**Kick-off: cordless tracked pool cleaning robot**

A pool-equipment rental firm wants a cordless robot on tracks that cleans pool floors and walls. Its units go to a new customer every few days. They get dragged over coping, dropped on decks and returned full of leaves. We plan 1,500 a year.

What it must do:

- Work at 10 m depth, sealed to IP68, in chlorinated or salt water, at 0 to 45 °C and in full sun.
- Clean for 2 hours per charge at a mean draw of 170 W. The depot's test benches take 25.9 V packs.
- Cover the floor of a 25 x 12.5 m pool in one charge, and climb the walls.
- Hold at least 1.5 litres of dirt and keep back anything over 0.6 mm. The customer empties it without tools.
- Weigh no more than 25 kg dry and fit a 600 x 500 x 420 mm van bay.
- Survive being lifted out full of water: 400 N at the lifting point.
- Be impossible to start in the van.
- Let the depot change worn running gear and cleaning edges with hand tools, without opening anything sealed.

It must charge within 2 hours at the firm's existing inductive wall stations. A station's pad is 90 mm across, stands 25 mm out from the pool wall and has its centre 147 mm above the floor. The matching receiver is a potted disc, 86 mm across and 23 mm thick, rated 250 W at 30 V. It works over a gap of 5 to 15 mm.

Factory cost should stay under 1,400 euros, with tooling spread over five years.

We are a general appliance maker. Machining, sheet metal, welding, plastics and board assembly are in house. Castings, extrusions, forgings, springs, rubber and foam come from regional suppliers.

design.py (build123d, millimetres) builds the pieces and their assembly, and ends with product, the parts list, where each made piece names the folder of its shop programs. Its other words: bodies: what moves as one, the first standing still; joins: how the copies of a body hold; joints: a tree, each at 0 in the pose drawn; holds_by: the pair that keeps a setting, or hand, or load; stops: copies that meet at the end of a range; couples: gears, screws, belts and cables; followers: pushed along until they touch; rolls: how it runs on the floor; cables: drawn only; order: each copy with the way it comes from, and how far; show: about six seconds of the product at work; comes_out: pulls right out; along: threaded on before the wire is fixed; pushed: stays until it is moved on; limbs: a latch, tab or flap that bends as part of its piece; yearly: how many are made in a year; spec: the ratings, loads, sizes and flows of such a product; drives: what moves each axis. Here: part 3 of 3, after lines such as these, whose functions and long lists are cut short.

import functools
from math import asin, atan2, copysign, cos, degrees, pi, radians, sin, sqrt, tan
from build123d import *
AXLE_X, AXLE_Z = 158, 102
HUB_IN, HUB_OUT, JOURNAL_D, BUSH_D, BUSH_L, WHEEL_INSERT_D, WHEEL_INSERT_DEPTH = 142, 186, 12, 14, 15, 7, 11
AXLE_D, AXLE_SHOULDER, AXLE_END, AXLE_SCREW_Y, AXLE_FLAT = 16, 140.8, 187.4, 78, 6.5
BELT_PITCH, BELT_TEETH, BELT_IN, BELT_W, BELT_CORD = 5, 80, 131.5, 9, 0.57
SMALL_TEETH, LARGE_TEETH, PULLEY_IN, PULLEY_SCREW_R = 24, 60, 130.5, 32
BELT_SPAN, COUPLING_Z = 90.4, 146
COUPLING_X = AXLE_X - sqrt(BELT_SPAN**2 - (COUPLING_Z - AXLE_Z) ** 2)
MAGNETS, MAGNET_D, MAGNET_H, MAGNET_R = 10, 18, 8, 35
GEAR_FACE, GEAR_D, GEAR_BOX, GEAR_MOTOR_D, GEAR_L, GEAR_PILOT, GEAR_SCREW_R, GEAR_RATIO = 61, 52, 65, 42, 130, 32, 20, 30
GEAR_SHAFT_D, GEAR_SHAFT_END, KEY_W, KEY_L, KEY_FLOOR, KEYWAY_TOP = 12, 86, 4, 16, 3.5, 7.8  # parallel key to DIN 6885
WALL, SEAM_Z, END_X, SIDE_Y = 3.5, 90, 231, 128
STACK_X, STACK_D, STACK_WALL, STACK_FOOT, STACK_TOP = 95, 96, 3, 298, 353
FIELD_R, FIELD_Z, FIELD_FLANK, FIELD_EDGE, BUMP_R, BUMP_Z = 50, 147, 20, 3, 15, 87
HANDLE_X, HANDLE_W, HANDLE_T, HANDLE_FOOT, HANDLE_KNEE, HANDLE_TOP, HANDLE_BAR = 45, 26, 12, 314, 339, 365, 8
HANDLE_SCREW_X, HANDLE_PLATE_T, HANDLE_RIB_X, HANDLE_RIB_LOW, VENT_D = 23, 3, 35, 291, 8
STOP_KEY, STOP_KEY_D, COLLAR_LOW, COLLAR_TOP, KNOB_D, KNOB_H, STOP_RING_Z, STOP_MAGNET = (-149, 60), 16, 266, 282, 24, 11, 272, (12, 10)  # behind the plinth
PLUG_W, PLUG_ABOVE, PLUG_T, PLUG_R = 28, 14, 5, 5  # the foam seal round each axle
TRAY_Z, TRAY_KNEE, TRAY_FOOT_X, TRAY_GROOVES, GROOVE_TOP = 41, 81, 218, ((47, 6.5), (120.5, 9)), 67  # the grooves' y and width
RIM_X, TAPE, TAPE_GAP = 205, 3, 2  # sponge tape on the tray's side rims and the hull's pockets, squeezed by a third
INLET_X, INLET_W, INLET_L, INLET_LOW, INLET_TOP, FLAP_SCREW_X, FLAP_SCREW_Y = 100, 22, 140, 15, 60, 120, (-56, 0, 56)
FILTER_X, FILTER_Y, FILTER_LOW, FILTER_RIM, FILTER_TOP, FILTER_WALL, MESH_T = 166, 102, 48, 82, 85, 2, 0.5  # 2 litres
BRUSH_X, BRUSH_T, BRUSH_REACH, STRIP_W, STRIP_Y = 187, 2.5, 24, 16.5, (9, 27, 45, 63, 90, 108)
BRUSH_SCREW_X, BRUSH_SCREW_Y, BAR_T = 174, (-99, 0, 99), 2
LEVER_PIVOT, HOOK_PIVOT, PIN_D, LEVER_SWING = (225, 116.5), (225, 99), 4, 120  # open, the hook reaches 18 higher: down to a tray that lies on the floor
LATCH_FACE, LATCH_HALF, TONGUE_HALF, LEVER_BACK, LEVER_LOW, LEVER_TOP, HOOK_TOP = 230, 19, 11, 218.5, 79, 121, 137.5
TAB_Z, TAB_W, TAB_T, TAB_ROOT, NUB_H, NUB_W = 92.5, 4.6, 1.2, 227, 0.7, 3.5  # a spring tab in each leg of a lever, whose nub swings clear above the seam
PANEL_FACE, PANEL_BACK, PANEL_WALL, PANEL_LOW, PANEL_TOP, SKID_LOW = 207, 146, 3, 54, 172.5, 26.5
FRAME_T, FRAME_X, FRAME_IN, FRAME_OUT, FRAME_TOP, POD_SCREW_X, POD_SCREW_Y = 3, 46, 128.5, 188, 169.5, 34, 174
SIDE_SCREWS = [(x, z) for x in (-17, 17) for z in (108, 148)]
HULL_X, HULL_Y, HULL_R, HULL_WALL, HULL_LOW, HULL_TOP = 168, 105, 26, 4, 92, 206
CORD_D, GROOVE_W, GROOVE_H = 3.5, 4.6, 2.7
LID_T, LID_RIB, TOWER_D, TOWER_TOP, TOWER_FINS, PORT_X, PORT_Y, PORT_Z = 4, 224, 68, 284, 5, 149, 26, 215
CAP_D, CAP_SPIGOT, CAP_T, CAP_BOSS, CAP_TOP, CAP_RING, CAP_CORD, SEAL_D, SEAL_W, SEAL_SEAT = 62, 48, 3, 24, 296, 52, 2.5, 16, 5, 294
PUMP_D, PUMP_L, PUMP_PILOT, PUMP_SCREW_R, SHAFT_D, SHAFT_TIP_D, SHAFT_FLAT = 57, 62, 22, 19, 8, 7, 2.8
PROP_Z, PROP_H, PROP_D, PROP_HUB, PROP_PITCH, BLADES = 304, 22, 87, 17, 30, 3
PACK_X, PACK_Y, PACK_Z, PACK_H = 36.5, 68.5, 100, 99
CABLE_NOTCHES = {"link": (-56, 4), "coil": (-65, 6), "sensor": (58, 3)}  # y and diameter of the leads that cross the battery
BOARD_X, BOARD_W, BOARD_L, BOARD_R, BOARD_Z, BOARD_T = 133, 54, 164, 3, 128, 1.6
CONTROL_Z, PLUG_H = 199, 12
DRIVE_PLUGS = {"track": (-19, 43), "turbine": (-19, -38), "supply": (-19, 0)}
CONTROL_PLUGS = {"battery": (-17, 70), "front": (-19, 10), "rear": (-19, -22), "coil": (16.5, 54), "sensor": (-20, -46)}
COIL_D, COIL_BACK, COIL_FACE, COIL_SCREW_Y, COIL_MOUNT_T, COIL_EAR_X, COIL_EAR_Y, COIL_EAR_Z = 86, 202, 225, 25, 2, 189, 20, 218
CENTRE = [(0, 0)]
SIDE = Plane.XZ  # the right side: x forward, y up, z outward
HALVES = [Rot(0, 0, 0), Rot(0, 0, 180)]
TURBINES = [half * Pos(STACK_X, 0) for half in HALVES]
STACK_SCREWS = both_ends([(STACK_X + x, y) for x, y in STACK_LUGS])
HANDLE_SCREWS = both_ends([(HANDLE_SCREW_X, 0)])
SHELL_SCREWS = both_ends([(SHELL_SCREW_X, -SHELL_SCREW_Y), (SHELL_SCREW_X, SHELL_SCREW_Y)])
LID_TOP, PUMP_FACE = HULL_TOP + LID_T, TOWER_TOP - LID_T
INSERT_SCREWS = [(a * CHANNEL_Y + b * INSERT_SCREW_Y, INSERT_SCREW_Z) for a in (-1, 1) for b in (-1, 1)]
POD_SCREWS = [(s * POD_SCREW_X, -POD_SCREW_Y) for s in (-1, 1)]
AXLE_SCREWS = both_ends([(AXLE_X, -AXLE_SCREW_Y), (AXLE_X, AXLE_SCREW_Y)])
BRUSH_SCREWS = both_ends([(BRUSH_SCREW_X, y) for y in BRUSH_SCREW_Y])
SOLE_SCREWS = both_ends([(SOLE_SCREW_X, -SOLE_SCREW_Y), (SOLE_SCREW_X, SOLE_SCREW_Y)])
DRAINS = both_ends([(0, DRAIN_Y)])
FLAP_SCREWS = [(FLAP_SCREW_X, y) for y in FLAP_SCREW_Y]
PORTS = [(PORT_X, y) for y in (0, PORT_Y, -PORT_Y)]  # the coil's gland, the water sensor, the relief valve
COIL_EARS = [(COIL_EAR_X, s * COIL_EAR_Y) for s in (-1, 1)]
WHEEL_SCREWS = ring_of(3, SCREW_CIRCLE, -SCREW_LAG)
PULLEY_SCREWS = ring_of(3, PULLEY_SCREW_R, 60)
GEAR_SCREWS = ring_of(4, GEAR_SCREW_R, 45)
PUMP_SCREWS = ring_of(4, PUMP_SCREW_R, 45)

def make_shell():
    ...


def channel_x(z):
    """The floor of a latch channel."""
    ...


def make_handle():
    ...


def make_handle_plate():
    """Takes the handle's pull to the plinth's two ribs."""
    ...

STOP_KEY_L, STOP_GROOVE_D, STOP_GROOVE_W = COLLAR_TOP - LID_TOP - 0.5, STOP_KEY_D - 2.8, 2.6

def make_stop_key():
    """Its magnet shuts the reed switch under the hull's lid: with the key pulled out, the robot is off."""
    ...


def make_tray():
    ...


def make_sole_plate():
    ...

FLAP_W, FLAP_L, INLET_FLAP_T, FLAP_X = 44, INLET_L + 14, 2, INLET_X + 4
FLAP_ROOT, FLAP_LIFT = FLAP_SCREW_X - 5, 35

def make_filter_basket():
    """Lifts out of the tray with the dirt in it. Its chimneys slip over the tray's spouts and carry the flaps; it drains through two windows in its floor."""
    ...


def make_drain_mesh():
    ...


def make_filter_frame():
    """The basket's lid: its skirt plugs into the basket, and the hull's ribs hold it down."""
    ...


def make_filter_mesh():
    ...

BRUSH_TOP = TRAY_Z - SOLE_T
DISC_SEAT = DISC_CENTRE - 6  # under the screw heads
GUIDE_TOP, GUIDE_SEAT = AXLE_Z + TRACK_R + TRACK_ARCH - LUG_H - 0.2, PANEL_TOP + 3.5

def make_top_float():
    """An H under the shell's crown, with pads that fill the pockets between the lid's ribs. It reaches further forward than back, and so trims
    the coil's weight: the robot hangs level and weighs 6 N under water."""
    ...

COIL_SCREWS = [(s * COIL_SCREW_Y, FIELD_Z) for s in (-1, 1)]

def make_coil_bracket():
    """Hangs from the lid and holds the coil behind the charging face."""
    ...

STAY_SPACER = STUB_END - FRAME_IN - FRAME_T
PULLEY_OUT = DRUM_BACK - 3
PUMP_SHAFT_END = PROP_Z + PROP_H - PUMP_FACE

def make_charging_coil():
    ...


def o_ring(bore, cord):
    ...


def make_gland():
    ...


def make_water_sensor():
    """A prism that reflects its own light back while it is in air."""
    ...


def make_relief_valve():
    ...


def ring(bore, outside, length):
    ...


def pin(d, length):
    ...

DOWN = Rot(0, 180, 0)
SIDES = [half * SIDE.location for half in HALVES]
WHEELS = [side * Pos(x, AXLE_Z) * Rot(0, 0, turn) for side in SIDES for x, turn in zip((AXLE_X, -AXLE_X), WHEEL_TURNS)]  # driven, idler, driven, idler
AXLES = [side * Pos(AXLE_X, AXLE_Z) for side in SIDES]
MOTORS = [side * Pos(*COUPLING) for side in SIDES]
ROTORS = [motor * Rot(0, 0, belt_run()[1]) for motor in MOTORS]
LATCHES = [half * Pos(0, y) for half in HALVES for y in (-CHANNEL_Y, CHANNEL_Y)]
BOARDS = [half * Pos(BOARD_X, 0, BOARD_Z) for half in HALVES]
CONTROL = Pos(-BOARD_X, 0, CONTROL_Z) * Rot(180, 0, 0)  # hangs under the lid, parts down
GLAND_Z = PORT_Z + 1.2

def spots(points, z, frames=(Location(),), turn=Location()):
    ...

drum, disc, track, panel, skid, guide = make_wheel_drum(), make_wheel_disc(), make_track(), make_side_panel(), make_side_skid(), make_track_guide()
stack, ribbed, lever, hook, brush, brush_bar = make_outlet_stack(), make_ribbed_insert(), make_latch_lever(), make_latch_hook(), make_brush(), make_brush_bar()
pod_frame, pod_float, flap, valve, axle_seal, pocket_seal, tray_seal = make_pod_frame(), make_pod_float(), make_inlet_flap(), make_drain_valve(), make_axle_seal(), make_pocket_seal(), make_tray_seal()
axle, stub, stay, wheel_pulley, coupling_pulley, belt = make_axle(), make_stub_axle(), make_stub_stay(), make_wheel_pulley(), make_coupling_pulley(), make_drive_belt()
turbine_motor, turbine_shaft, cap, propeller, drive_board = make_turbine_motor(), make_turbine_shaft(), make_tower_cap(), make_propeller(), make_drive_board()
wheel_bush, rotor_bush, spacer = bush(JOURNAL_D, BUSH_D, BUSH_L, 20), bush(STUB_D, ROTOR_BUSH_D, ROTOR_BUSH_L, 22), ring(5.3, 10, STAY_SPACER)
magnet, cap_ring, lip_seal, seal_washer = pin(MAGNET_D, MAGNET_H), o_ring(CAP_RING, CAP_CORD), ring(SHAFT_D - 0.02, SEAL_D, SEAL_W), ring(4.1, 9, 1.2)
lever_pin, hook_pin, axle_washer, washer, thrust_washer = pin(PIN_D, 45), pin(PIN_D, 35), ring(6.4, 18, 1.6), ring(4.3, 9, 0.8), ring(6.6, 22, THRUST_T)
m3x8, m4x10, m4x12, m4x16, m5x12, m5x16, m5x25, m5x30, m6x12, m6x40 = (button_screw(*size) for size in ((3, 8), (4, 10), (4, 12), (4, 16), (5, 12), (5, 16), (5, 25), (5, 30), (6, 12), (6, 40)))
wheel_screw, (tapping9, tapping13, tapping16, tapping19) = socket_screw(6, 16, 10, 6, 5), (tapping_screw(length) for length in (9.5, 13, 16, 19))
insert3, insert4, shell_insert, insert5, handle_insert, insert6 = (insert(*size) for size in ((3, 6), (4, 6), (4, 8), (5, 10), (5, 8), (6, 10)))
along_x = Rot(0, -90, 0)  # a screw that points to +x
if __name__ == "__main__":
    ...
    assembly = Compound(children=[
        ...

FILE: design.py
        *[at * Pos(0, 0, SEAL_SEAT - k * SEAL_W) * lip_seal for at in TURBINES for k in (1, 2)],  # Shaft seal
        *[at * propeller for at in spots(CENTRE, PROP_Z, TURBINES)],  # Propeller
        *[at * washer for at in spots(CENTRE, PROP_Z + PROP_H, TURBINES)],  # Propeller washer
        *[at * m4x10 for at in spots(CENTRE, PROP_Z + PROP_H + 0.8, TURBINES)],  # Propeller screw, thread lock
        Pos(*PORTS[0], PORT_Z) * ring(12, 15, 1.5),  # Gland seal-1
        Pos(*PORTS[0], GLAND_Z) * make_gland(),  # Cable gland-1
        Pos(*PORTS[1], PORT_Z) * make_water_sensor(),  # Water sensor-1
        Pos(*PORTS[2], PORT_Z) * make_relief_valve(),  # Relief valve-1
        Pos(0, 0, 0) * make_coil_bracket(),  # Coil bracket-1
        *[at * tapping13 for at in spots(COIL_EARS, COIL_EAR_Z + COIL_MOUNT_T)],  # Coil bracket screw
        Pos(0, 0, 0) * make_charging_coil(),  # Charging coil-1
        *[Pos(COIL_BACK - COIL_MOUNT_T, y, z) * along_x * m4x10 for y, z in COIL_SCREWS],  # Coil screw
        Pos(0, 0, 0) * make_top_float(),  # Top float-1
        *[at * axle for at in AXLES],  # Axle
        *[at * m5x25 for at in spots(AXLE_SCREWS, AXLE_Z - AXLE_FLAT, turn=DOWN)],  # Axle screw, thread lock
        *[at * axle_seal for at in spots([(AXLE_X, AXLE_Z), (-AXLE_X, AXLE_Z)], SIDE_Y - PLUG_T + 0.9, SIDES)],  # Axle seal
        Pos(0, 0, 0) * make_shell(),  # Shell-1
        Pos(*STOP_KEY, COLLAR_TOP - STOP_KEY_L) * make_stop_key(),  # Stop key-1
        Pos(*STOP_KEY, COLLAR_TOP - STOP_KEY_L) * pin(*STOP_MAGNET),  # Stop key magnet-1
        Pos(*STOP_KEY, STOP_RING_Z) * o_ring(13, 2),  # Stop key ring-1
        *[at * shell_insert for at in spots(SHELL_SCREWS, LID_TOP, turn=DOWN)],  # Shell insert
        *[at * m4x12 for at in spots(SHELL_SCREWS, HULL_TOP, turn=DOWN)],  # Shell screw
        *[at * stack for at in TURBINES],  # Outlet stack
        *[at * tapping13 for at in spots(STACK_SCREWS, STACK_FOOT, turn=DOWN)],  # Stack screw
        Pos(0, 0, 0) * make_handle(),  # Handle-1
        *[at * handle_insert for at in spots(HANDLE_SCREWS, HANDLE_FOOT, turn=DOWN)],  # Handle insert
        Pos(0, 0, HANDLE_FOOT - WALL - HANDLE_PLATE_T) * make_handle_plate(),  # Handle plate-1
        *[at * m5x12 for at in spots(HANDLE_SCREWS, HANDLE_FOOT - WALL - HANDLE_PLATE_T, turn=DOWN)],  # Handle screw, nylon patch
        *[at * ribbed for at in LATCHES],  # Ribbed insert
        *[half * Pos(channel_x(z) - WALL - 0.07, y, z) * along_x * tapping13 for half in HALVES for y, z in INSERT_SCREWS],  # Insert screw
        *[half * pod_frame for half in HALVES],  # Pod frame
        *[at * m5x12 for at in spots(SIDE_SCREWS[:2], FRAME_IN + FRAME_T, SIDES)],  # Side screw
        *[half * pod_float for half in HALVES],  # Pod float
        *[half * panel for half in HALVES],  # Side panel
        *[half * guide for half in HALVES],  # Track guide
        *[at * m4x12 for at in spots(POD_SCREWS, GUIDE_SEAT, HALVES)],  # Guide screw
        *[half * skid for half in HALVES],  # Side skid
        *[at * m4x10 for at in spots(POD_SCREWS, PANEL_LOW - 4, HALVES, DOWN)],  # Skid screw
        *[at * drum for at in WHEELS],  # Wheel drum
        *[at * end * wheel_bush for at in WHEELS for end in (Pos(0, 0, HUB_IN) * DOWN, Pos(0, 0, HUB_OUT))],  # Wheel bush
        *[at * insert6 for at in spots(WHEEL_SCREWS, HUB_OUT, WHEELS)],  # Wheel insert
        *[at * wheel_pulley for at in WHEELS[::2]],  # Wheel pulley
        *[at * tapping13 for at in spots(PULLEY_SCREWS, PULLEY_OUT, WHEELS[::2], Rot(180, 0, 0))],  # Pulley screw
        *[side * belt for side in SIDES],  # Drive belt
        *[at * axle_washer for at in spots(CENTRE, AXLE_END, WHEELS)],  # Axle washer
        *[at * m6x12 for at in spots(CENTRE, AXLE_END + 1.6, WHEELS)],  # Axle end screw, nylon patch
        *[side * Pos(0, AXLE_Z) * track for side in SIDES],  # Track
        *[at * disc for at in WHEELS],  # Wheel disc
        *[at * wheel_screw for at in spots(WHEEL_SCREWS, DISC_SEAT, WHEELS)],  # Wheel screw, nylon patch
        Pos(0, 0, 0) * make_tray(),  # Tray-1
        *[at * valve for at in spots(DRAINS, TRAY_Z)],  # Drain valve
        *[half * Pos(0, 0, INLET_TOP) * flap for half in HALVES],  # Inlet flap
        *[at * tapping9 for at in spots(FLAP_SCREWS, INLET_TOP + INLET_FLAP_T, HALVES)],  # Flap screw
        Pos(0, 0, BRUSH_TOP) * make_sole_plate(),  # Sole plate-1
        *[at * tapping19 for at in spots(SOLE_SCREWS, BRUSH_TOP, turn=DOWN)],  # Sole screw
        *[half * brush for half in HALVES],  # Brush

        *[half * Pos(BRUSH_SCREW_X, 0, BRUSH_TOP - BRUSH_T - BAR_T) * brush_bar for half in HALVES],  # Brush bar
        *[at * tapping19 for at in spots(BRUSH_SCREWS, BRUSH_TOP - BRUSH_T - BAR_T, turn=DOWN)],  # Brush screw
        *[half * Pos(0, TAPE / 2 + 0.1 - SIDE_Y, SEAM_Z - TAPE_GAP) * tray_seal for half in HALVES],  # Tray seal
        Pos(0, 0, 0) * make_filter_basket(),  # Filter basket-1
        Pos(0, 0, FILTER_LOW + FILTER_WALL) * make_drain_mesh(),  # Drain mesh-1
        Pos(0, 0, 0) * make_filter_frame(),  # Filter frame-1
        Pos(0, 0, FILTER_RIM - MESH_T) * make_filter_mesh(),  # Filter mesh-1
        *[at * lever for at in LATCHES],  # Latch lever
        *[at * hook for at in LATCHES],  # Latch hook
        *[at * SIDE.location * Pos(*LEVER_PIVOT, -22.5) * lever_pin for at in LATCHES],  # Lever pin
        *[at * SIDE.location * Pos(*HOOK_PIVOT, -17.5) * hook_pin for at in LATCHES],  # Hook pin
    ])


# ================================================================ the product
WHITE, BLUE, GREY, DARK, STEEL = "#f2f2f7 plastic", "#2a7ccf plastic", "#9a9ea2 plastic", "#26282b plastic", "stainless steel"
SIDE_NAMES, END_NAMES = ("right", "left"), ("front", "rear")
WHEEL_NAMES = ("right drive wheel", "right idler", "left drive wheel", "left idler")
UP, BELOW = [0, 0, 1], [0, 0, -1]
OUTWARD, ENDWARD = ([0, -1, 0], [0, 1, 0]), ([1, 0, 0], [-1, 0, 0])
GEARMOTOR = f"brushless planetary gearmotor, 24 V 30 W 3000 rpm, 52 mm gearbox {GEAR_RATIO}:1 for 8 N m and 500 N along its shaft, with Hall encoder"
TURBINE_MOTOR = "brushless motor 57 mm, 24 V 60 W 2800 rpm, with Hall encoder and 316 shaft"


def made(name, material, finish, **more):
    return {name: {"folder": name.lower().replace(" ", "_"), "material": material, "finish": finish, **more}}


def bought(what, *names, **more):
    return {name: {"bought": what, **more} for name in names}


def stainless(what, *names):
    return bought(what, *names, material="stainless steel 316", finish=STEEL)


def tapped(points, d, pitch, z0, z1):
    return [{"male": False, "d": d, "pitch": pitch, "from": [x, y, z0], "to": [x, y, z1]} for x, y in points]


def male(d, pitch, z0, z1):
    return [{"male": True, "d": d, "pitch": pitch, "from": [0, 0, z0], "to": [0, 0, z1]}]


def some(name, count=1, lot=0):
    """The names of one lot of copies: some("Magnet", 10, 1) is Magnet-11 to Magnet-20."""
    return [f"{name}-{lot * count + k + 1}" for k in range(count)]


def one(name, k=0):
    return f"{name}-{k + 1}"


def put(copies, way=None, travel=40, **more):
    return {"put": [copies] if isinstance(copies, str) else copies, **({"from": list(way), "travel": travel} if way else {}), **more}


def group(name, *steps):
    return {"group": name, "steps": list(steps)}


def back(way):
    return [-v for v in way]


def point(place, x=0, y=0, z=0):
    return [round(v, 3) for v in (place * Pos(x, y, z)).position]


def dry_disc(s):
    return [one("Magnet plate", s), one("Magnet star", s), *some("Magnet", MAGNETS, 2 * s), *some("Hub screw, nylon patch", 3, s), one("Magnet hub", s)]


def wet_disc(s):
    return [one("Magnet ring", s), one("Magnet cage", s), *some("Magnet", MAGNETS, 2 * s + 1), one("Coupling pulley", s), *some("Pulley bush", 2, s)]


def drive_steps(s):
    """Gearmotor, bracket and dry magnet disc, lowered into the hull as one."""
    out, radial, side = OUTWARD[s], [round(b - a, 3) for a, b in zip(point(ROTORS[s]), point(ROTORS[s], 1))], SIDE_NAMES[s]
    return [
        group(f"{side} dry disc", put(one("Magnet hub", s)), put(one("Magnet plate", s), out, 15), put(one("Magnet star", s), out, 15), put(some("Hub screw, nylon patch", 3, s), out, 20), put(some("Magnet", MAGNETS, 2 * s), out, 15)),
        group(f"{side} drive", put([one("Gearmotor", s), one("Gearmotor shaft", s)]), put(one("Motor bracket", s), out), put(some("Gearmotor screw, thread lock", 4, s), out, 15), put(one("Shaft key", s), radial, 10),
              put(f"@{side} dry disc", out, 30), put(one("Shaft end screw, thread lock", s), out, 25)),
        put(f"@{side} drive", UP, 120), put(some("Bracket screw", 4, s), UP, 120)]


def rotor_steps(s):
    out, side = OUTWARD[s], SIDE_NAMES[s]
    return [
        group(f"{side} rotor", put(one("Magnet cage", s)), put(some("Magnet", MAGNETS, 2 * s + 1), out, 20), put(one("Magnet ring", s), out, 15), put(one("Coupling pulley", s), out, 15),
              put(one("Pulley bush", 2 * s), back(out), 25), put(one("Pulley bush", 2 * s + 1), out, 15), put(one("Stub axle", s), out, 35)),
        put(one("Thrust washer", s), out, 25), put(f"@{side} rotor", out, 50)]


def wheel_steps(k):
    out, s = OUTWARD[k // 2], k // 2
    pulley = [] if k % 2 else [put(one("Wheel pulley", s), back(out), 15), put(some("Pulley screw", 3, s), back(out), 30)]
    return [
        group(WHEEL_NAMES[k], put(one("Wheel drum", k)), put(one("Wheel bush", 2 * k), back(out), 20), put(one("Wheel bush", 2 * k + 1), out, 25), put(some("Wheel insert", 3, k), out, 20), *pulley),
        put(f"@{WHEEL_NAMES[k]}", out, 90), put(one("Axle washer", k), out, 20), put(one("Axle end screw, nylon patch", k), out, 25)]


def side_steps(s):
    out = OUTWARD[s]
    return [
        put(one("Pod frame", s), out, 20), put(some("Side screw", 2, s), out, 80), put(one("Drive belt", s), out, 70), put(some("Stay spacer", 2, s), out, 70), put(one("Stub stay", s), out, 50),
        put(some("Stay screw, thread lock", 2, s), out, 80), put(one("Stub screw, thread lock", s), out, 60), *wheel_steps(2 * s), *wheel_steps(2 * s + 1),
        put(one("Pod float", s), out, 80), put(one("Side panel", s), out, 70), put(one("Track guide", s), UP, 20), put(some("Guide screw", 2, s), UP, 25),
        put(one("Side skid", s), out, 70), put(some("Skid screw", 2, s), BELOW, 40), put(one("Track", s), out, 70),
        put(some("Wheel disc", 2, s), out, 30), put(some("Wheel screw, nylon patch", 6, s), out, 30)]


def latch_steps(k):
    end, across = ENDWARD[k // 2], OUTWARD[(k + k // 2) % 2]
    return [group(f"latch {k + 1}", put(one("Latch lever", k)), put(one("Latch hook", k), end, 20), put(one("Hook pin", k), across)), put(f"@latch {k + 1}", UP, 50), put(one("Lever pin", k), across, 50)]


ROBOT_STEPS = [
    put("Hull-1"), put(some("Lid insert", 20), UP, 12), put(some("Board insert", 10), UP, 90), put(some("Axle insert", 4), BELOW, 30),
    *[put(some("Side insert", 4, s) + [one("Stub insert", s)], OUTWARD[s], 25) for s in range(2)],
    *drive_steps(0), *drive_steps(1),
    put("Battery-1", UP, 110), put("Battery pad-1", UP, 15), put(some("Drive board", 2), UP, 85), put(some("Board screw", 10), UP, 90), put("Lid seal-1", UP, 10),
    *[group(f"{end} cap", put(one("Tower cap", e)), *[put(copy, BELOW, 20) for copy in some("Shaft seal", 2, e)]) for e, end in enumerate(END_NAMES)],
    group("coil", put("Coil bracket-1"), put("Charging coil-1", ENDWARD[0], 10), put(some("Coil screw", 2), ENDWARD[1], 45)),
    # The coil's bare lead goes through the gland before it is screwed into its plug. The lid's leads are plugged in while it is held above the hull
    group("lid", put("Hull lid-1"), put(some("Board insert", 5, 2), BELOW, 12), put(some("Cap seal", 2), UP, 20), *[put(f"@{end} cap", UP, 25) for end in END_NAMES],
          *[put([one("Turbine motor", e), one("Turbine shaft", e)], BELOW, 130) for e in range(2)], put(some("Sealing washer", 8), UP, 45), put(some("Turbine motor screw, thread lock", 8), UP, 55),
          put("Gland seal-1", UP, 15), put(["Cable gland-1", "Water sensor-1", "Relief valve-1"], UP, 30), put("@coil", ENDWARD[0], 30), put(some("Coil bracket screw", 2), UP, 25),
          put("Control board-1", BELOW, 20), put(some("Board screw", 5, 2), BELOW, 30),
          put(some("Propeller", 2), UP, 30), put(some("Propeller washer", 2), UP, 10), put(some("Propeller screw, thread lock", 2), UP, 15)),
    put("@lid", UP, 110), put(some("Lid screw", 20), UP, 30), put("Top float-1", UP, 110), *[put(one("Pocket seal", s), OUTWARD[s], 15) for s in range(2)],
    put(some("Axle", 2), BELOW, 30), put(some("Axle screw, thread lock", 4), BELOW, 40), *[put(some("Axle seal", 2, s), OUTWARD[s], 70) for s in range(2)], *rotor_steps(0), *rotor_steps(1), *side_steps(0), *side_steps(1),
    group("handle", put("Handle-1"), put(some("Handle insert", 2), BELOW, 12)),
    group("shell", put("Shell-1"), put(some("Shell insert", 4), BELOW, 130), put(some("Outlet stack", 2), BELOW, 270), put(some("Stack screw", 4), BELOW, 230), put("@handle", UP, 15), put("Handle plate-1", BELOW, 230), put(some("Handle screw, nylon patch", 2), BELOW, 240),
          *[step for e in range(2) for step in (put(some("Ribbed insert", 2, e), ENDWARD[e], 30), put(some("Insert screw", 4, e), ENDWARD[1 - e], 20))]),
    put("@shell", UP, 250), put(some("Shell screw", 4), BELOW, 130),
    group("stop key", put("Stop key-1"), put("Stop key magnet-1", BELOW, 15), put("Stop key ring-1", BELOW, 70)), put("@stop key", UP, 80),
]


def cable(d, finish, *points):
    return {"d": d, "finish": finish, "through": [["frame", [round(v, 1) for v in at], list(way)] for at, way in points]}


def plug(board, at):
    return point(board, *at, BOARD_T + PLUG_H)


def motor_cables(e):
    """The turbine's lead lies in a loop, so that the lid can be lifted before it is unplugged."""
    def along(*points):
        return [(point(HALVES[e], *at), point(HALVES[e], *way)) for at, way in points]

    track, turbine = (plug(BOARDS[0], DRIVE_PLUGS[name]) for name in ("track", "turbine"))
    return [
        cable(5, "black rubber", *along(((COUPLING_X - 8, GEAR_L - GEAR_FACE, COUPLING_Z + 4), (0, 1, 0)), ((92, 92, 152), (1, 0, 0)), ((114, 66, 158), (0, -1, 0)), (track, BELOW))),
        cable(5, "black rubber", *along(((STACK_X - 16, -14, PUMP_FACE - PUMP_L), BELOW), ((80, 10, 197), (0, 1, -0.1)), ((63, 28, 191), (-1, 0, -0.3)), ((46, 10, 185), (0, -1, -0.2)), ((70, -36, 181), (1, -0.3, 0)),
                                        ((99, -39, 172), (1, 0, -0.8)), (turbine, BELOW)))]


def over_battery(name, way):
    """Through the notches in the cradle's walls, well away from the magnet discs."""
    return [((way * x, CABLE_NOTCHES[name][0], HULL_TOP - 3.5), (way, 0, 0)) for x in (-PACK_X - 6, PACK_X + 6)]


def control(name):
    return plug(CONTROL, CONTROL_PLUGS[name])


# Supply
#   VBAT  25.9 V (29.4 full), 16 Ah pack with its own protection; 15 A fuse, current shunt and main switch on the control board
#   VM    VBAT behind the main switch, 4.6 A rated and 8 A peak to each drive board. The switch opens when the stop key is
#         pulled, which takes the controller's supply away, and for a leak or low water
#   +12V  gate drive, 0.5 A, and +3V3, 0.5 A, from a converter on each board; +5V, always on, for the charge cut-off
#   Track motors, 1.6 A rated and 3 A peak, and turbines, 3 A rated and 5 A peak: one bridge each on the drive board at
#   their end, by an eight-core lead with three phases and the Hall encoder
#   Charging coil, 8 A: through the gland to the rectifier on the control board. Two transistors short the coil: for the controller, which
#   regulates and ends the charge by them, and by themselves at 29.7 V. Water sensor: three cores to the control board
CABLES = [
    *motor_cables(0), *motor_cables(1),
    cable(5, "red rubber", ((15, -PACK_Y, 150), (0, -1, 0)), ((-5, -90, 150), (-1, 0, 0)), ((-45, -92, 180), (-1, 0, 0.3)), ((-100, -91, 176), (-1, 0, -0.3)), ((-134, -80, 165), (-1, 0.7, 0)), (control("battery"), UP)),
    cable(4, "black rubber", (control("front"), BELOW), ((-136, -22, 164), (1, -0.5, 0)), ((-104, -34, 176), (1, -0.3, 0.4)), ((-70, -50, 192), (1, -0.4, 0.5)), *over_battery("link", 1), ((95, -28, 194), (0.6, 1, -0.3)),
          ((112, -6, 170), (0.2, 0.4, -1)), (plug(BOARDS[0], DRIVE_PLUGS["supply"]), BELOW)),
    cable(4, "black rubber", (control("rear"), BELOW), ((-152, 46, 158), (0, 1, 0)), ((-139, 62, 156), (1, 0, 0)), ((-126, 44, 158), (0, -1, 0)), ((-119, 16, 160), (0.3, -1, 0)), (plug(BOARDS[1], DRIVE_PLUGS["supply"]), BELOW)),
    cable(6, "black rubber", ((COIL_BACK, 38, FIELD_Z), (-1, 0, 0)), ((181, 41, 168), UP), ((188, 41, 205), UP), ((186, 38, 235), (-0.2, -0.3, 1)), ((165, 16, 259), (-1, -1, 0)), ((PORT_X, 0, GLAND_Z + 22), BELOW),
          ((PORT_X, 0, GLAND_Z - 8), BELOW), ((146, -28, 178), (-0.2, -1, 0)), ((112, -62, 190), (-1, -0.2, 0.3)), *over_battery("coil", -1), ((-76, -64, 186), (-1, 0.1, -0.8)), ((-100, -59, 168), (-1, 0.3, 0)), (control("coil"), UP)),
    cable(3, "grey rubber", ((*PORTS[1], PORT_Z - 12), BELOW), ((130, 48, 186), (-1, 0.5, 0)), *over_battery("sensor", -1), ((-100, 58, 182), (-1, 0, -0.4)), ((-140, 50, 172), (-1, -0.3, 0)), (control("sensor"), UP)),
]

product = {
    "name": "Cordless tracked pool cleaning robot",
    "yearly": 1500,
    "pieces": {
        **made("Shell", "ASA", WHITE), **made("Tray", "ASA", BLUE), **made("Outlet stack", "ASA", GREY), **made("Handle", "PP-GF30", BLUE),
        **made("Ribbed insert", "ASA", BLUE), **made("Latch lever", "acetal (POM)", GREY), **made("Latch hook", "acetal (POM)", GREY),
        **made("Side panel", "ASA", WHITE), **made("Side skid", "ASA", BLUE), **made("Track guide", "HDPE", DARK),
        **made("Wheel disc", "ASA", BLUE), **made("Wheel drum", "ASA", BLUE), **made("Track", "rubber EPDM", "#8f9396 rubber"),
        **made("Wheel pulley", "acetal (POM)", DARK), **made("Coupling pulley", "acetal (POM)", DARK), **made("Magnet cage", "acetal (POM)", DARK), **made("Stop key", "PVC", GREY),
        **made("Hull", "PBT-GF30", "#4a4e54 plastic"), **made("Hull lid", "PBT-GF30", "#4a4e54 plastic", threads=tapped(PORTS, 12, 1.5, PORT_Z, HULL_TOP)), **made("Propeller", "PP-GF30", DARK),
        **made("Filter basket", "PP", GREY), **made("Filter frame", "PP", GREY), **made("Sole plate", "PP", WHITE), **made("Brush", "silicone", "#d5d8dc rubber"), **made("Inlet flap", "silicone", "#d5d8dc rubber"),
        **made("Top float", "foam", "#e6dfae plastic"), **made("Pod float", "foam", "#e6dfae plastic"), **made("Battery pad", "foam", DARK), **made("Axle seal", "foam", DARK),
        **made("Axle", "stainless steel 1.4462", STEEL), **made("Stub axle", "stainless steel 316", STEEL), **made("Magnet hub", "aluminium 6061-T6", "aluminium"),
        **made("Tower cap", "stainless steel 316", STEEL), **made("Stub stay", "stainless steel 316", STEEL), **made("Magnet star", "aluminium 5052-H32", "aluminium"), **made("Magnet ring", "stainless steel 430", STEEL),
        **made("Magnet plate", "stainless steel 430", STEEL), **made("Motor bracket", "aluminium 5052-H32", "aluminium"), **made("Pod frame", "stainless steel 316", STEEL),
        **made("Coil bracket", "stainless steel 316", STEEL), **made("Handle plate", "stainless steel 316", STEEL), **made("Brush bar", "stainless steel 316", STEEL),
        **made("Drive board", "FR4", "green"), **made("Control board", "FR4", "green"),
        **bought(GEARMOTOR, "Gearmotor", finish="blackened steel", grams=1060, threads=tapped(GEAR_SCREWS, 5, 0.8, GEAR_FACE, GEAR_FACE - 10)),
        **bought(GEARMOTOR, "Gearmotor shaft", finish=STEEL, material="steel C45", grams=68, threads=tapped(CENTRE, 5, 0.8, GEAR_SHAFT_END, GEAR_SHAFT_END - 12.5)),
        **bought(f"parallel key DIN 6885 A {KEY_W} x {KEY_W} x {KEY_L}", "Shaft key", finish="blackened steel", material="steel C45", grams=2),
        **bought(TURBINE_MOTOR, "Turbine motor", finish="aluminium", grams=620, threads=tapped(PUMP_SCREWS, 4, 0.7, 0, -9)),
        **bought(TURBINE_MOTOR, "Turbine shaft", finish=STEEL, material="stainless steel 316", grams=35, threads=tapped(CENTRE, 4, 0.7, PUMP_SHAFT_END, PUMP_SHAFT_END - 11)),
        **bought("lithium-ion battery pack 7S5P 18650, 25.9 V 16 Ah, with protection board and thermistor", "Battery", finish="#2457a6 plastic", grams=1900),
        **bought("potted inductive charging coil 86 x 23 on ferrite, 30 V 250 W", "Charging coil", finish=DARK, grams=380,
                 threads=[{"male": False, "d": 4, "pitch": 0.7, "from": [COIL_BACK, y, z], "to": [COIL_BACK + 10, y, z]} for y, z in COIL_SCREWS]),
        **bought("optical water level sensor M12 x 1.5 with seal, 3.3 V", "Water sensor", finish="clear", material="PPSU", grams=8, threads=male(12, 1.5, 0, -12)),
        **bought("pressure relief valve M12 x 1.5 with seal, opens outward at 0.3 bar, tight to 10 bar from outside", "Relief valve", finish=STEEL, material="stainless steel 316", grams=20, threads=male(12, 1.5, 0, -8)),
        **bought("GLAND M12", "Cable gland"), **bought("flat sealing washer 12 x 15 x 1.5 EPDM", "Gland seal", finish="black rubber", material="rubber EPDM", grams=0.1),
        **bought(f"ORING {CAP_RING}x{CAP_CORD}", "Cap seal", material="rubber EPDM"), **bought("ORING 13x2", "Stop key ring", material="rubber EPDM"),
        **bought("ferrite disc magnet {} x {}".format(*STOP_MAGNET), "Stop key magnet", finish=DARK, grams=5.5),
        **bought(f"toothed belt HTD {BELT_TEETH * BELT_PITCH}-5M-{BELT_W}, polyurethane with aramid cords", "Drive belt", finish="#c98a2e rubber", material="TPU", grams=14),
        **bought(f"O-ring 330 x {CORD_D} EPDM", "Lid seal", finish="black rubber", material="rubber EPDM", grams=12),
        **bought("rotary shaft lip seal 8 x 16 x 5 for 5 bar, FKM with 316 spring", "Shaft seal", finish="black rubber", material="rubber FKM", grams=1.5),
        **bought("bonded sealing washer M4, 316 and EPDM", "Sealing washer", finish=STEEL, material="stainless steel 316", grams=0.4),
        **bought("umbrella drain valve 24 mm", "Drain valve", finish="#d5d8dc rubber", material="silicone", grams=1),
        **bought(f"self-adhesive EPDM sponge tape {TAPE} x {TAPE}, cut to length", "Tray seal", "Pocket seal", finish="black rubber", material="foam", grams=0.6),
        **bought("polypropylene filter mesh 0.5 mm, cut to size", "Filter mesh", finish=WHITE, material="fabric", grams=10),
        **bought("polypropylene filter mesh 0.5 mm, cut to size", "Drain mesh", finish=WHITE, material="fabric", grams=1),
        **bought("flanged polymer bush 12 x 14 x 15", "Wheel bush", finish=DARK, material="acetal (POM)", grams=1.2),
        **bought("flanged polymer bush 14 x 16 x 8", "Pulley bush", finish=DARK, material="acetal (POM)", grams=0.9),
        **bought(f"spacer sleeve 5.3 x 10 x {STAY_SPACER:.0f}", "Stay spacer", finish=STEEL, material="stainless steel 316", grams=6.3),
        **bought("extra large washer ISO 7094 M6", "Thrust washer", finish=STEEL, material="stainless steel 316", grams=5.5),
        **bought("large washer ISO 7093 M6", "Axle washer", finish=STEEL, material="stainless steel 316", grams=2.8),
        **bought(f"MAGNET {MAGNET_D}x{MAGNET_H}", "Magnet"),
        **bought("INSERT M3x6", "Board insert"), **stainless("INSERT M4x6", "Lid insert"), **stainless("INSERT M4x8", "Shell insert"), **stainless("INSERT M5x8", "Handle insert"),
        **stainless("INSERT M5x10", "Axle insert", "Side insert"), **stainless("INSERT M6x10", "Wheel insert", "Stub insert"),
        **stainless("ISO7380 M3x8", "Board screw"), **stainless("ISO7380 M4x10", "Lid screw", "Propeller screw, thread lock", "Coil screw", "Skid screw"),
        **stainless("ISO7380 M4x12", "Hub screw, nylon patch", "Guide screw", "Shell screw"), **stainless("ISO7380 M4x16", "Turbine motor screw, thread lock"),
        **stainless("ISO7380 M5x12", "Handle screw, nylon patch", "Side screw", "Gearmotor screw, thread lock"), **stainless("ISO7380 M5x16", "Shaft end screw, thread lock"),
        **stainless("ISO7380 M5x25", "Axle screw, thread lock"), **stainless("ISO7380 M5x30", "Stay screw, thread lock"),
        **stainless("ISO7380 M6x12", "Axle end screw, nylon patch"), **stainless("ISO7380 M6x40", "Stub screw, thread lock"), **stainless("ISO4762 M6x16", "Wheel screw, nylon patch"),
        **stainless("TAPPING 4.2x9.5", "Flap screw"), **stainless("TAPPING 4.2x13", "Stack screw", "Insert screw", "Pulley screw", "Coil bracket screw"),
        **stainless("TAPPING 4.2x16", "Bracket screw"), **stainless("TAPPING 4.2x19", "Sole screw", "Brush screw"), **stainless("ISO7089 M4", "Propeller washer"),
        **stainless("hinge pin 4 x 45, knurled at one end", "Lever pin"), **stainless("hinge pin 4 x 35, knurled at one end", "Hook pin"),  # the knurls aren't drawn
    },
    "bodies": {
        "frame": ["Hull-1"],
        **{name: [one("Wheel drum", k), one("Wheel disc", k), *some("Wheel bush", 2, k), *some("Wheel insert", 3, k), *some("Wheel screw, nylon patch", 3, k), *([] if k % 2 else [one("Wheel pulley", k // 2), *some("Pulley screw", 3, k // 2)])]
           for k, name in enumerate(WHEEL_NAMES)},
        **{f"{name} coupling": [*[one(piece, s) for piece in ("Gearmotor shaft", "Shaft key", "Shaft end screw, thread lock")], *dry_disc(s), *wet_disc(s)] for s, name in enumerate(SIDE_NAMES)},
        **{f"{name} turbine": [one(piece, e) for piece in ("Turbine shaft", "Propeller", "Propeller washer", "Propeller screw, thread lock")] for e, name in enumerate(END_NAMES)},
        **{f"lever {k + 1}": [one("Latch lever", k), one("Hook pin", k)] for k in range(4)},
        **{f"hook {k + 1}": [one("Latch hook", k)] for k in range(4)},
        "stop key": ["Stop key-1", "Stop key magnet-1", "Stop key ring-1"],
    },
    "joins": [
        # The knurled inserts are melted in, not pressed cold
        *[[copy, "Hull-1", "press"] for name, count in (("Lid insert", 20), ("Board insert", 10), ("Axle insert", 4), ("Side insert", 8), ("Stub insert", 2)) for copy in some(name, count)],
        *[[copy, "Handle-1", "press"] for copy in some("Handle insert", 2)], *[[copy, "Shell-1", "press"] for copy in some("Shell insert", 4)], *[[copy, "Hull lid-1", "press"] for copy in some("Board insert", 5, 2)],
        *[[copy, one("Wheel drum", k), "press"] for k in range(4) for copy in some("Wheel insert", 3, k)],
        # Bushes and lip seals are sold oversize for these bores, and are drawn as fitted
        *[[copy, one("Wheel drum", k), "press"] for k in range(4) for copy in some("Wheel bush", 2, k)],
        *[[copy, one("Coupling pulley", s), "press"] for s in range(2) for copy in some("Pulley bush", 2, s)],
        *[[copy, one("Tower cap", e), "press"] for e in range(2) for copy in some("Shaft seal", 2, e)],
        *[[copy, one("Magnet plate", s), "glue"] for s in range(2) for copy in some("Magnet", MAGNETS, 2 * s)],
        *[[copy, one("Magnet ring", s), "magnet"] for s in range(2) for copy in some("Magnet", MAGNETS, 2 * s + 1)],
        *[[one("Magnet cage", s), one("Coupling pulley", s), "weld"] for s in range(2)],
        *[[copy, "Tray-1", "press"] for copy in some("Lever pin", 4)], *[[one("Axle seal", k), one("Axle", axle), "press"] for k, axle in enumerate((0, 1, 1, 0))],
        *[[one("Hook pin", k), one("Latch lever", k), "press"] for k in range(4)],
        *[[copy, "Tray-1", "snap"] for copy in some("Drain valve", 2)],
        *[[copy, "Tray-1", "glue"] for copy in some("Tray seal", 2)], *[[copy, "Hull-1", "glue"] for copy in some("Pocket seal", 2)],
        ["Filter mesh-1", "Filter frame-1", "weld"], ["Drain mesh-1", "Filter basket-1", "weld"], ["Battery pad-1", "Battery-1", "glue"], ["Stop key magnet-1", "Stop key-1", "glue"],
    ],
    "joints": [
        *[{"name": name, "type": "hinge", "on": "frame", "moves": name, "at": point(WHEELS[k], z=HUB_OUT - 20), "axis": [0, 1, 0]} for k, name in enumerate(WHEEL_NAMES)],
        *[{"name": f"{name} coupling", "type": "hinge", "on": "frame", "moves": f"{name} coupling", "at": point(MOTORS[s], z=PULLEY_IN), "axis": [0, 1, 0]} for s, name in enumerate(SIDE_NAMES)],
        *[{"name": f"{name} turbine", "type": "hinge", "on": "frame", "moves": f"{name} turbine", "at": point(TURBINES[e], z=PUMP_FACE), "axis": UP} for e, name in enumerate(END_NAMES)],
        # The last 15 degrees of a lever are for a tray that has sunk to the floor; while other latches hold it up, the hook is flipped out for them
        *[{"name": f"lever {k + 1}", "type": "hinge", "on": "frame", "moves": f"lever {k + 1}", "at": point(at, LEVER_PIVOT[0], 0, LEVER_PIVOT[1]), "axis": OUTWARD[k // 2], "range": [0, LEVER_SWING], "holds_by": [one("Latch lever", k), "Tray-1"]} for k, at in enumerate(LATCHES)],
        *[{"name": f"hook {k + 1}", "type": "hinge", "on": f"lever {k + 1}", "moves": f"hook {k + 1}", "at": point(at, HOOK_PIVOT[0], 0, HOOK_PIVOT[1]), "axis": OUTWARD[k // 2], "range": [-LEVER_SWING - 2, 0]} for k, at in enumerate(LATCHES)],
        {"name": "stop key", "type": "slide", "on": "frame", "moves": "stop key", "at": [*STOP_KEY, COLLAR_TOP], "axis": UP, "range": [0, STOP_KEY_L], "comes_out": True, "holds_by": ["Stop key ring-1", "Shell-1"]},
    ],
    "stops": [{"joint": f"lever {k + 1}", "at": 0, "between": [one("Latch lever", k), "Tray-1"]} for k in range(4)],
    "followers": [*[{"joint": f"hook {k + 1}", "between": [one("Latch hook", k), one("Ribbed insert", k)], "pushed": True} for k in range(4)],
                  *[{"joint": f"tab {k + 1}{side}", "between": [f"tab {k + 1}{side}", "Tray-1"], "toward": -1} for k in range(4) for side in "ab"]],
    "limbs": [
        *[{"name": f"{name} flap", "of": one("Inlet flap", e), "box": [[FLAP_X - FLAP_W, -FLAP_L, -1], [FLAP_ROOT, FLAP_L, INLET_FLAP_T + 1]],
           "at": point(HALVES[e], FLAP_ROOT, 0, INLET_TOP), "axis": OUTWARD[1 - e], "range": [0, FLAP_LIFT]} for e, name in enumerate(END_NAMES)],
        *[{"name": f"tab {k + 1}{side}", "of": one("Latch lever", k), "box": [[LEVER_BACK - 1, s * LATCH_HALF - 1.8, TAB_Z - TAB_W / 2 - 0.5], [TAB_ROOT, s * LATCH_HALF + 1.8, TAB_Z + TAB_W / 2 + 0.5]],
           "at": point(at, TAB_ROOT, s * (LATCH_HALF - TAB_T / 2), TAB_Z), "axis": [0, 0, s], "range": [0, 3.2]} for k, at in enumerate(LATCHES) for side, s in zip("ab", (-1, 1))],
    ],
    "couples": [
        *[{"follows": f"{name} coupling", "drive": f"{name} drive wheel", "between": [one("Coupling pulley", s), one("Wheel pulley", s)], "belt": one("Drive belt", s)} for s, name in enumerate(SIDE_NAMES)],
        *[{"follows": f"{name} idler", "drive": f"{name} drive wheel", "between": [one("Wheel drum", 2 * s + 1), one("Wheel drum", 2 * s)], "belt": one("Track", s)} for s, name in enumerate(SIDE_NAMES)],
    ],
    "rolls": {"along": [1, 0, 0], "wheels": [[name, one("Wheel drum", k)] for k, name in enumerate(WHEEL_NAMES)]},
    # Rated: 0.095 N m x 30 x 2.5 x 0.65 at the wheel. Peak: the coupling slips, at 3.1 N m x 2.5 x 0.9. 40 rpm is 20 m a minute
    "drives": [
        *[{"joint": f"{name} drive wheel", "by": [one("Gearmotor", s), one("Gearmotor shaft", s)], "rated": 4.5, "peak": 7, "speed": 240} for s, name in enumerate(SIDE_NAMES)],
        *[{"joint": f"{name} turbine", "by": [one("Turbine motor", e), one("Turbine shaft", e)], "rated": 0.2, "peak": 0.35, "speed": 16800} for e, name in enumerate(END_NAMES)],
    ],
    "cables": CABLES,
    "order": [
        group("robot", *ROBOT_STEPS),
        group("filter lid", put("Filter frame-1"), put("Filter mesh-1", BELOW, 15)),
        group("filter", put("Filter basket-1"), put("Drain mesh-1", UP, 40), put(some("Inlet flap", 2), UP, 30), put(some("Flap screw", 6), UP, 40), put("@filter lid", UP, 15)),
        group("tray", put("Tray-1"), put(some("Drain valve", 2), BELOW, 12), put("Sole plate-1", BELOW, 30), put(some("Sole screw", 4), BELOW, 30), put(some("Brush", 2), BELOW, 20), put(some("Brush bar", 2), BELOW, 40),
              put(some("Brush screw", 6), BELOW, 55), put(some("Tray seal", 2), UP, 60), put("@filter", UP, 100), *[step for k in range(4) for step in latch_steps(k)]),
        put("@tray"),
        put("@robot", UP, 140),
    ],
    "show": [
        {"move": {"front turbine": 1080, "rear turbine": 1080, "front flap": FLAP_LIFT, "rear flap": FLAP_LIFT}, "seconds": 1, "steady": True},
        {"move": {"roll": 500, "front turbine": 3960, "rear turbine": 3960}, "seconds": 2.5, "steady": True},
        {"move": {"roll": 0, "front turbine": 6840, "rear turbine": 6840}, "seconds": 2.5, "steady": True},
    ],
    "spec": {"grams": 21000, "volts": 25.9, "watts": 170, "run_hours": 2, "ip": 68, "depth_m": 10, "use": "outdoor, wet", "celsius": [0, 45],
             "loads": [{"on": "Handle-1", "newtons": 400, "way": UP}],  # the robot and the water in it, as it leaves the pool
             "flows": [{"of": "water", "bar": 0.03, "in": point(half, INLET_X, 0, INLET_LOW + 3), "out": point(half, STACK_X, STACK_D / 3, STACK_TOP - 12), "open": {f"{name} flap": FLAP_LIFT}}
                       for half, name in zip(HALVES, END_NAMES)]},
}
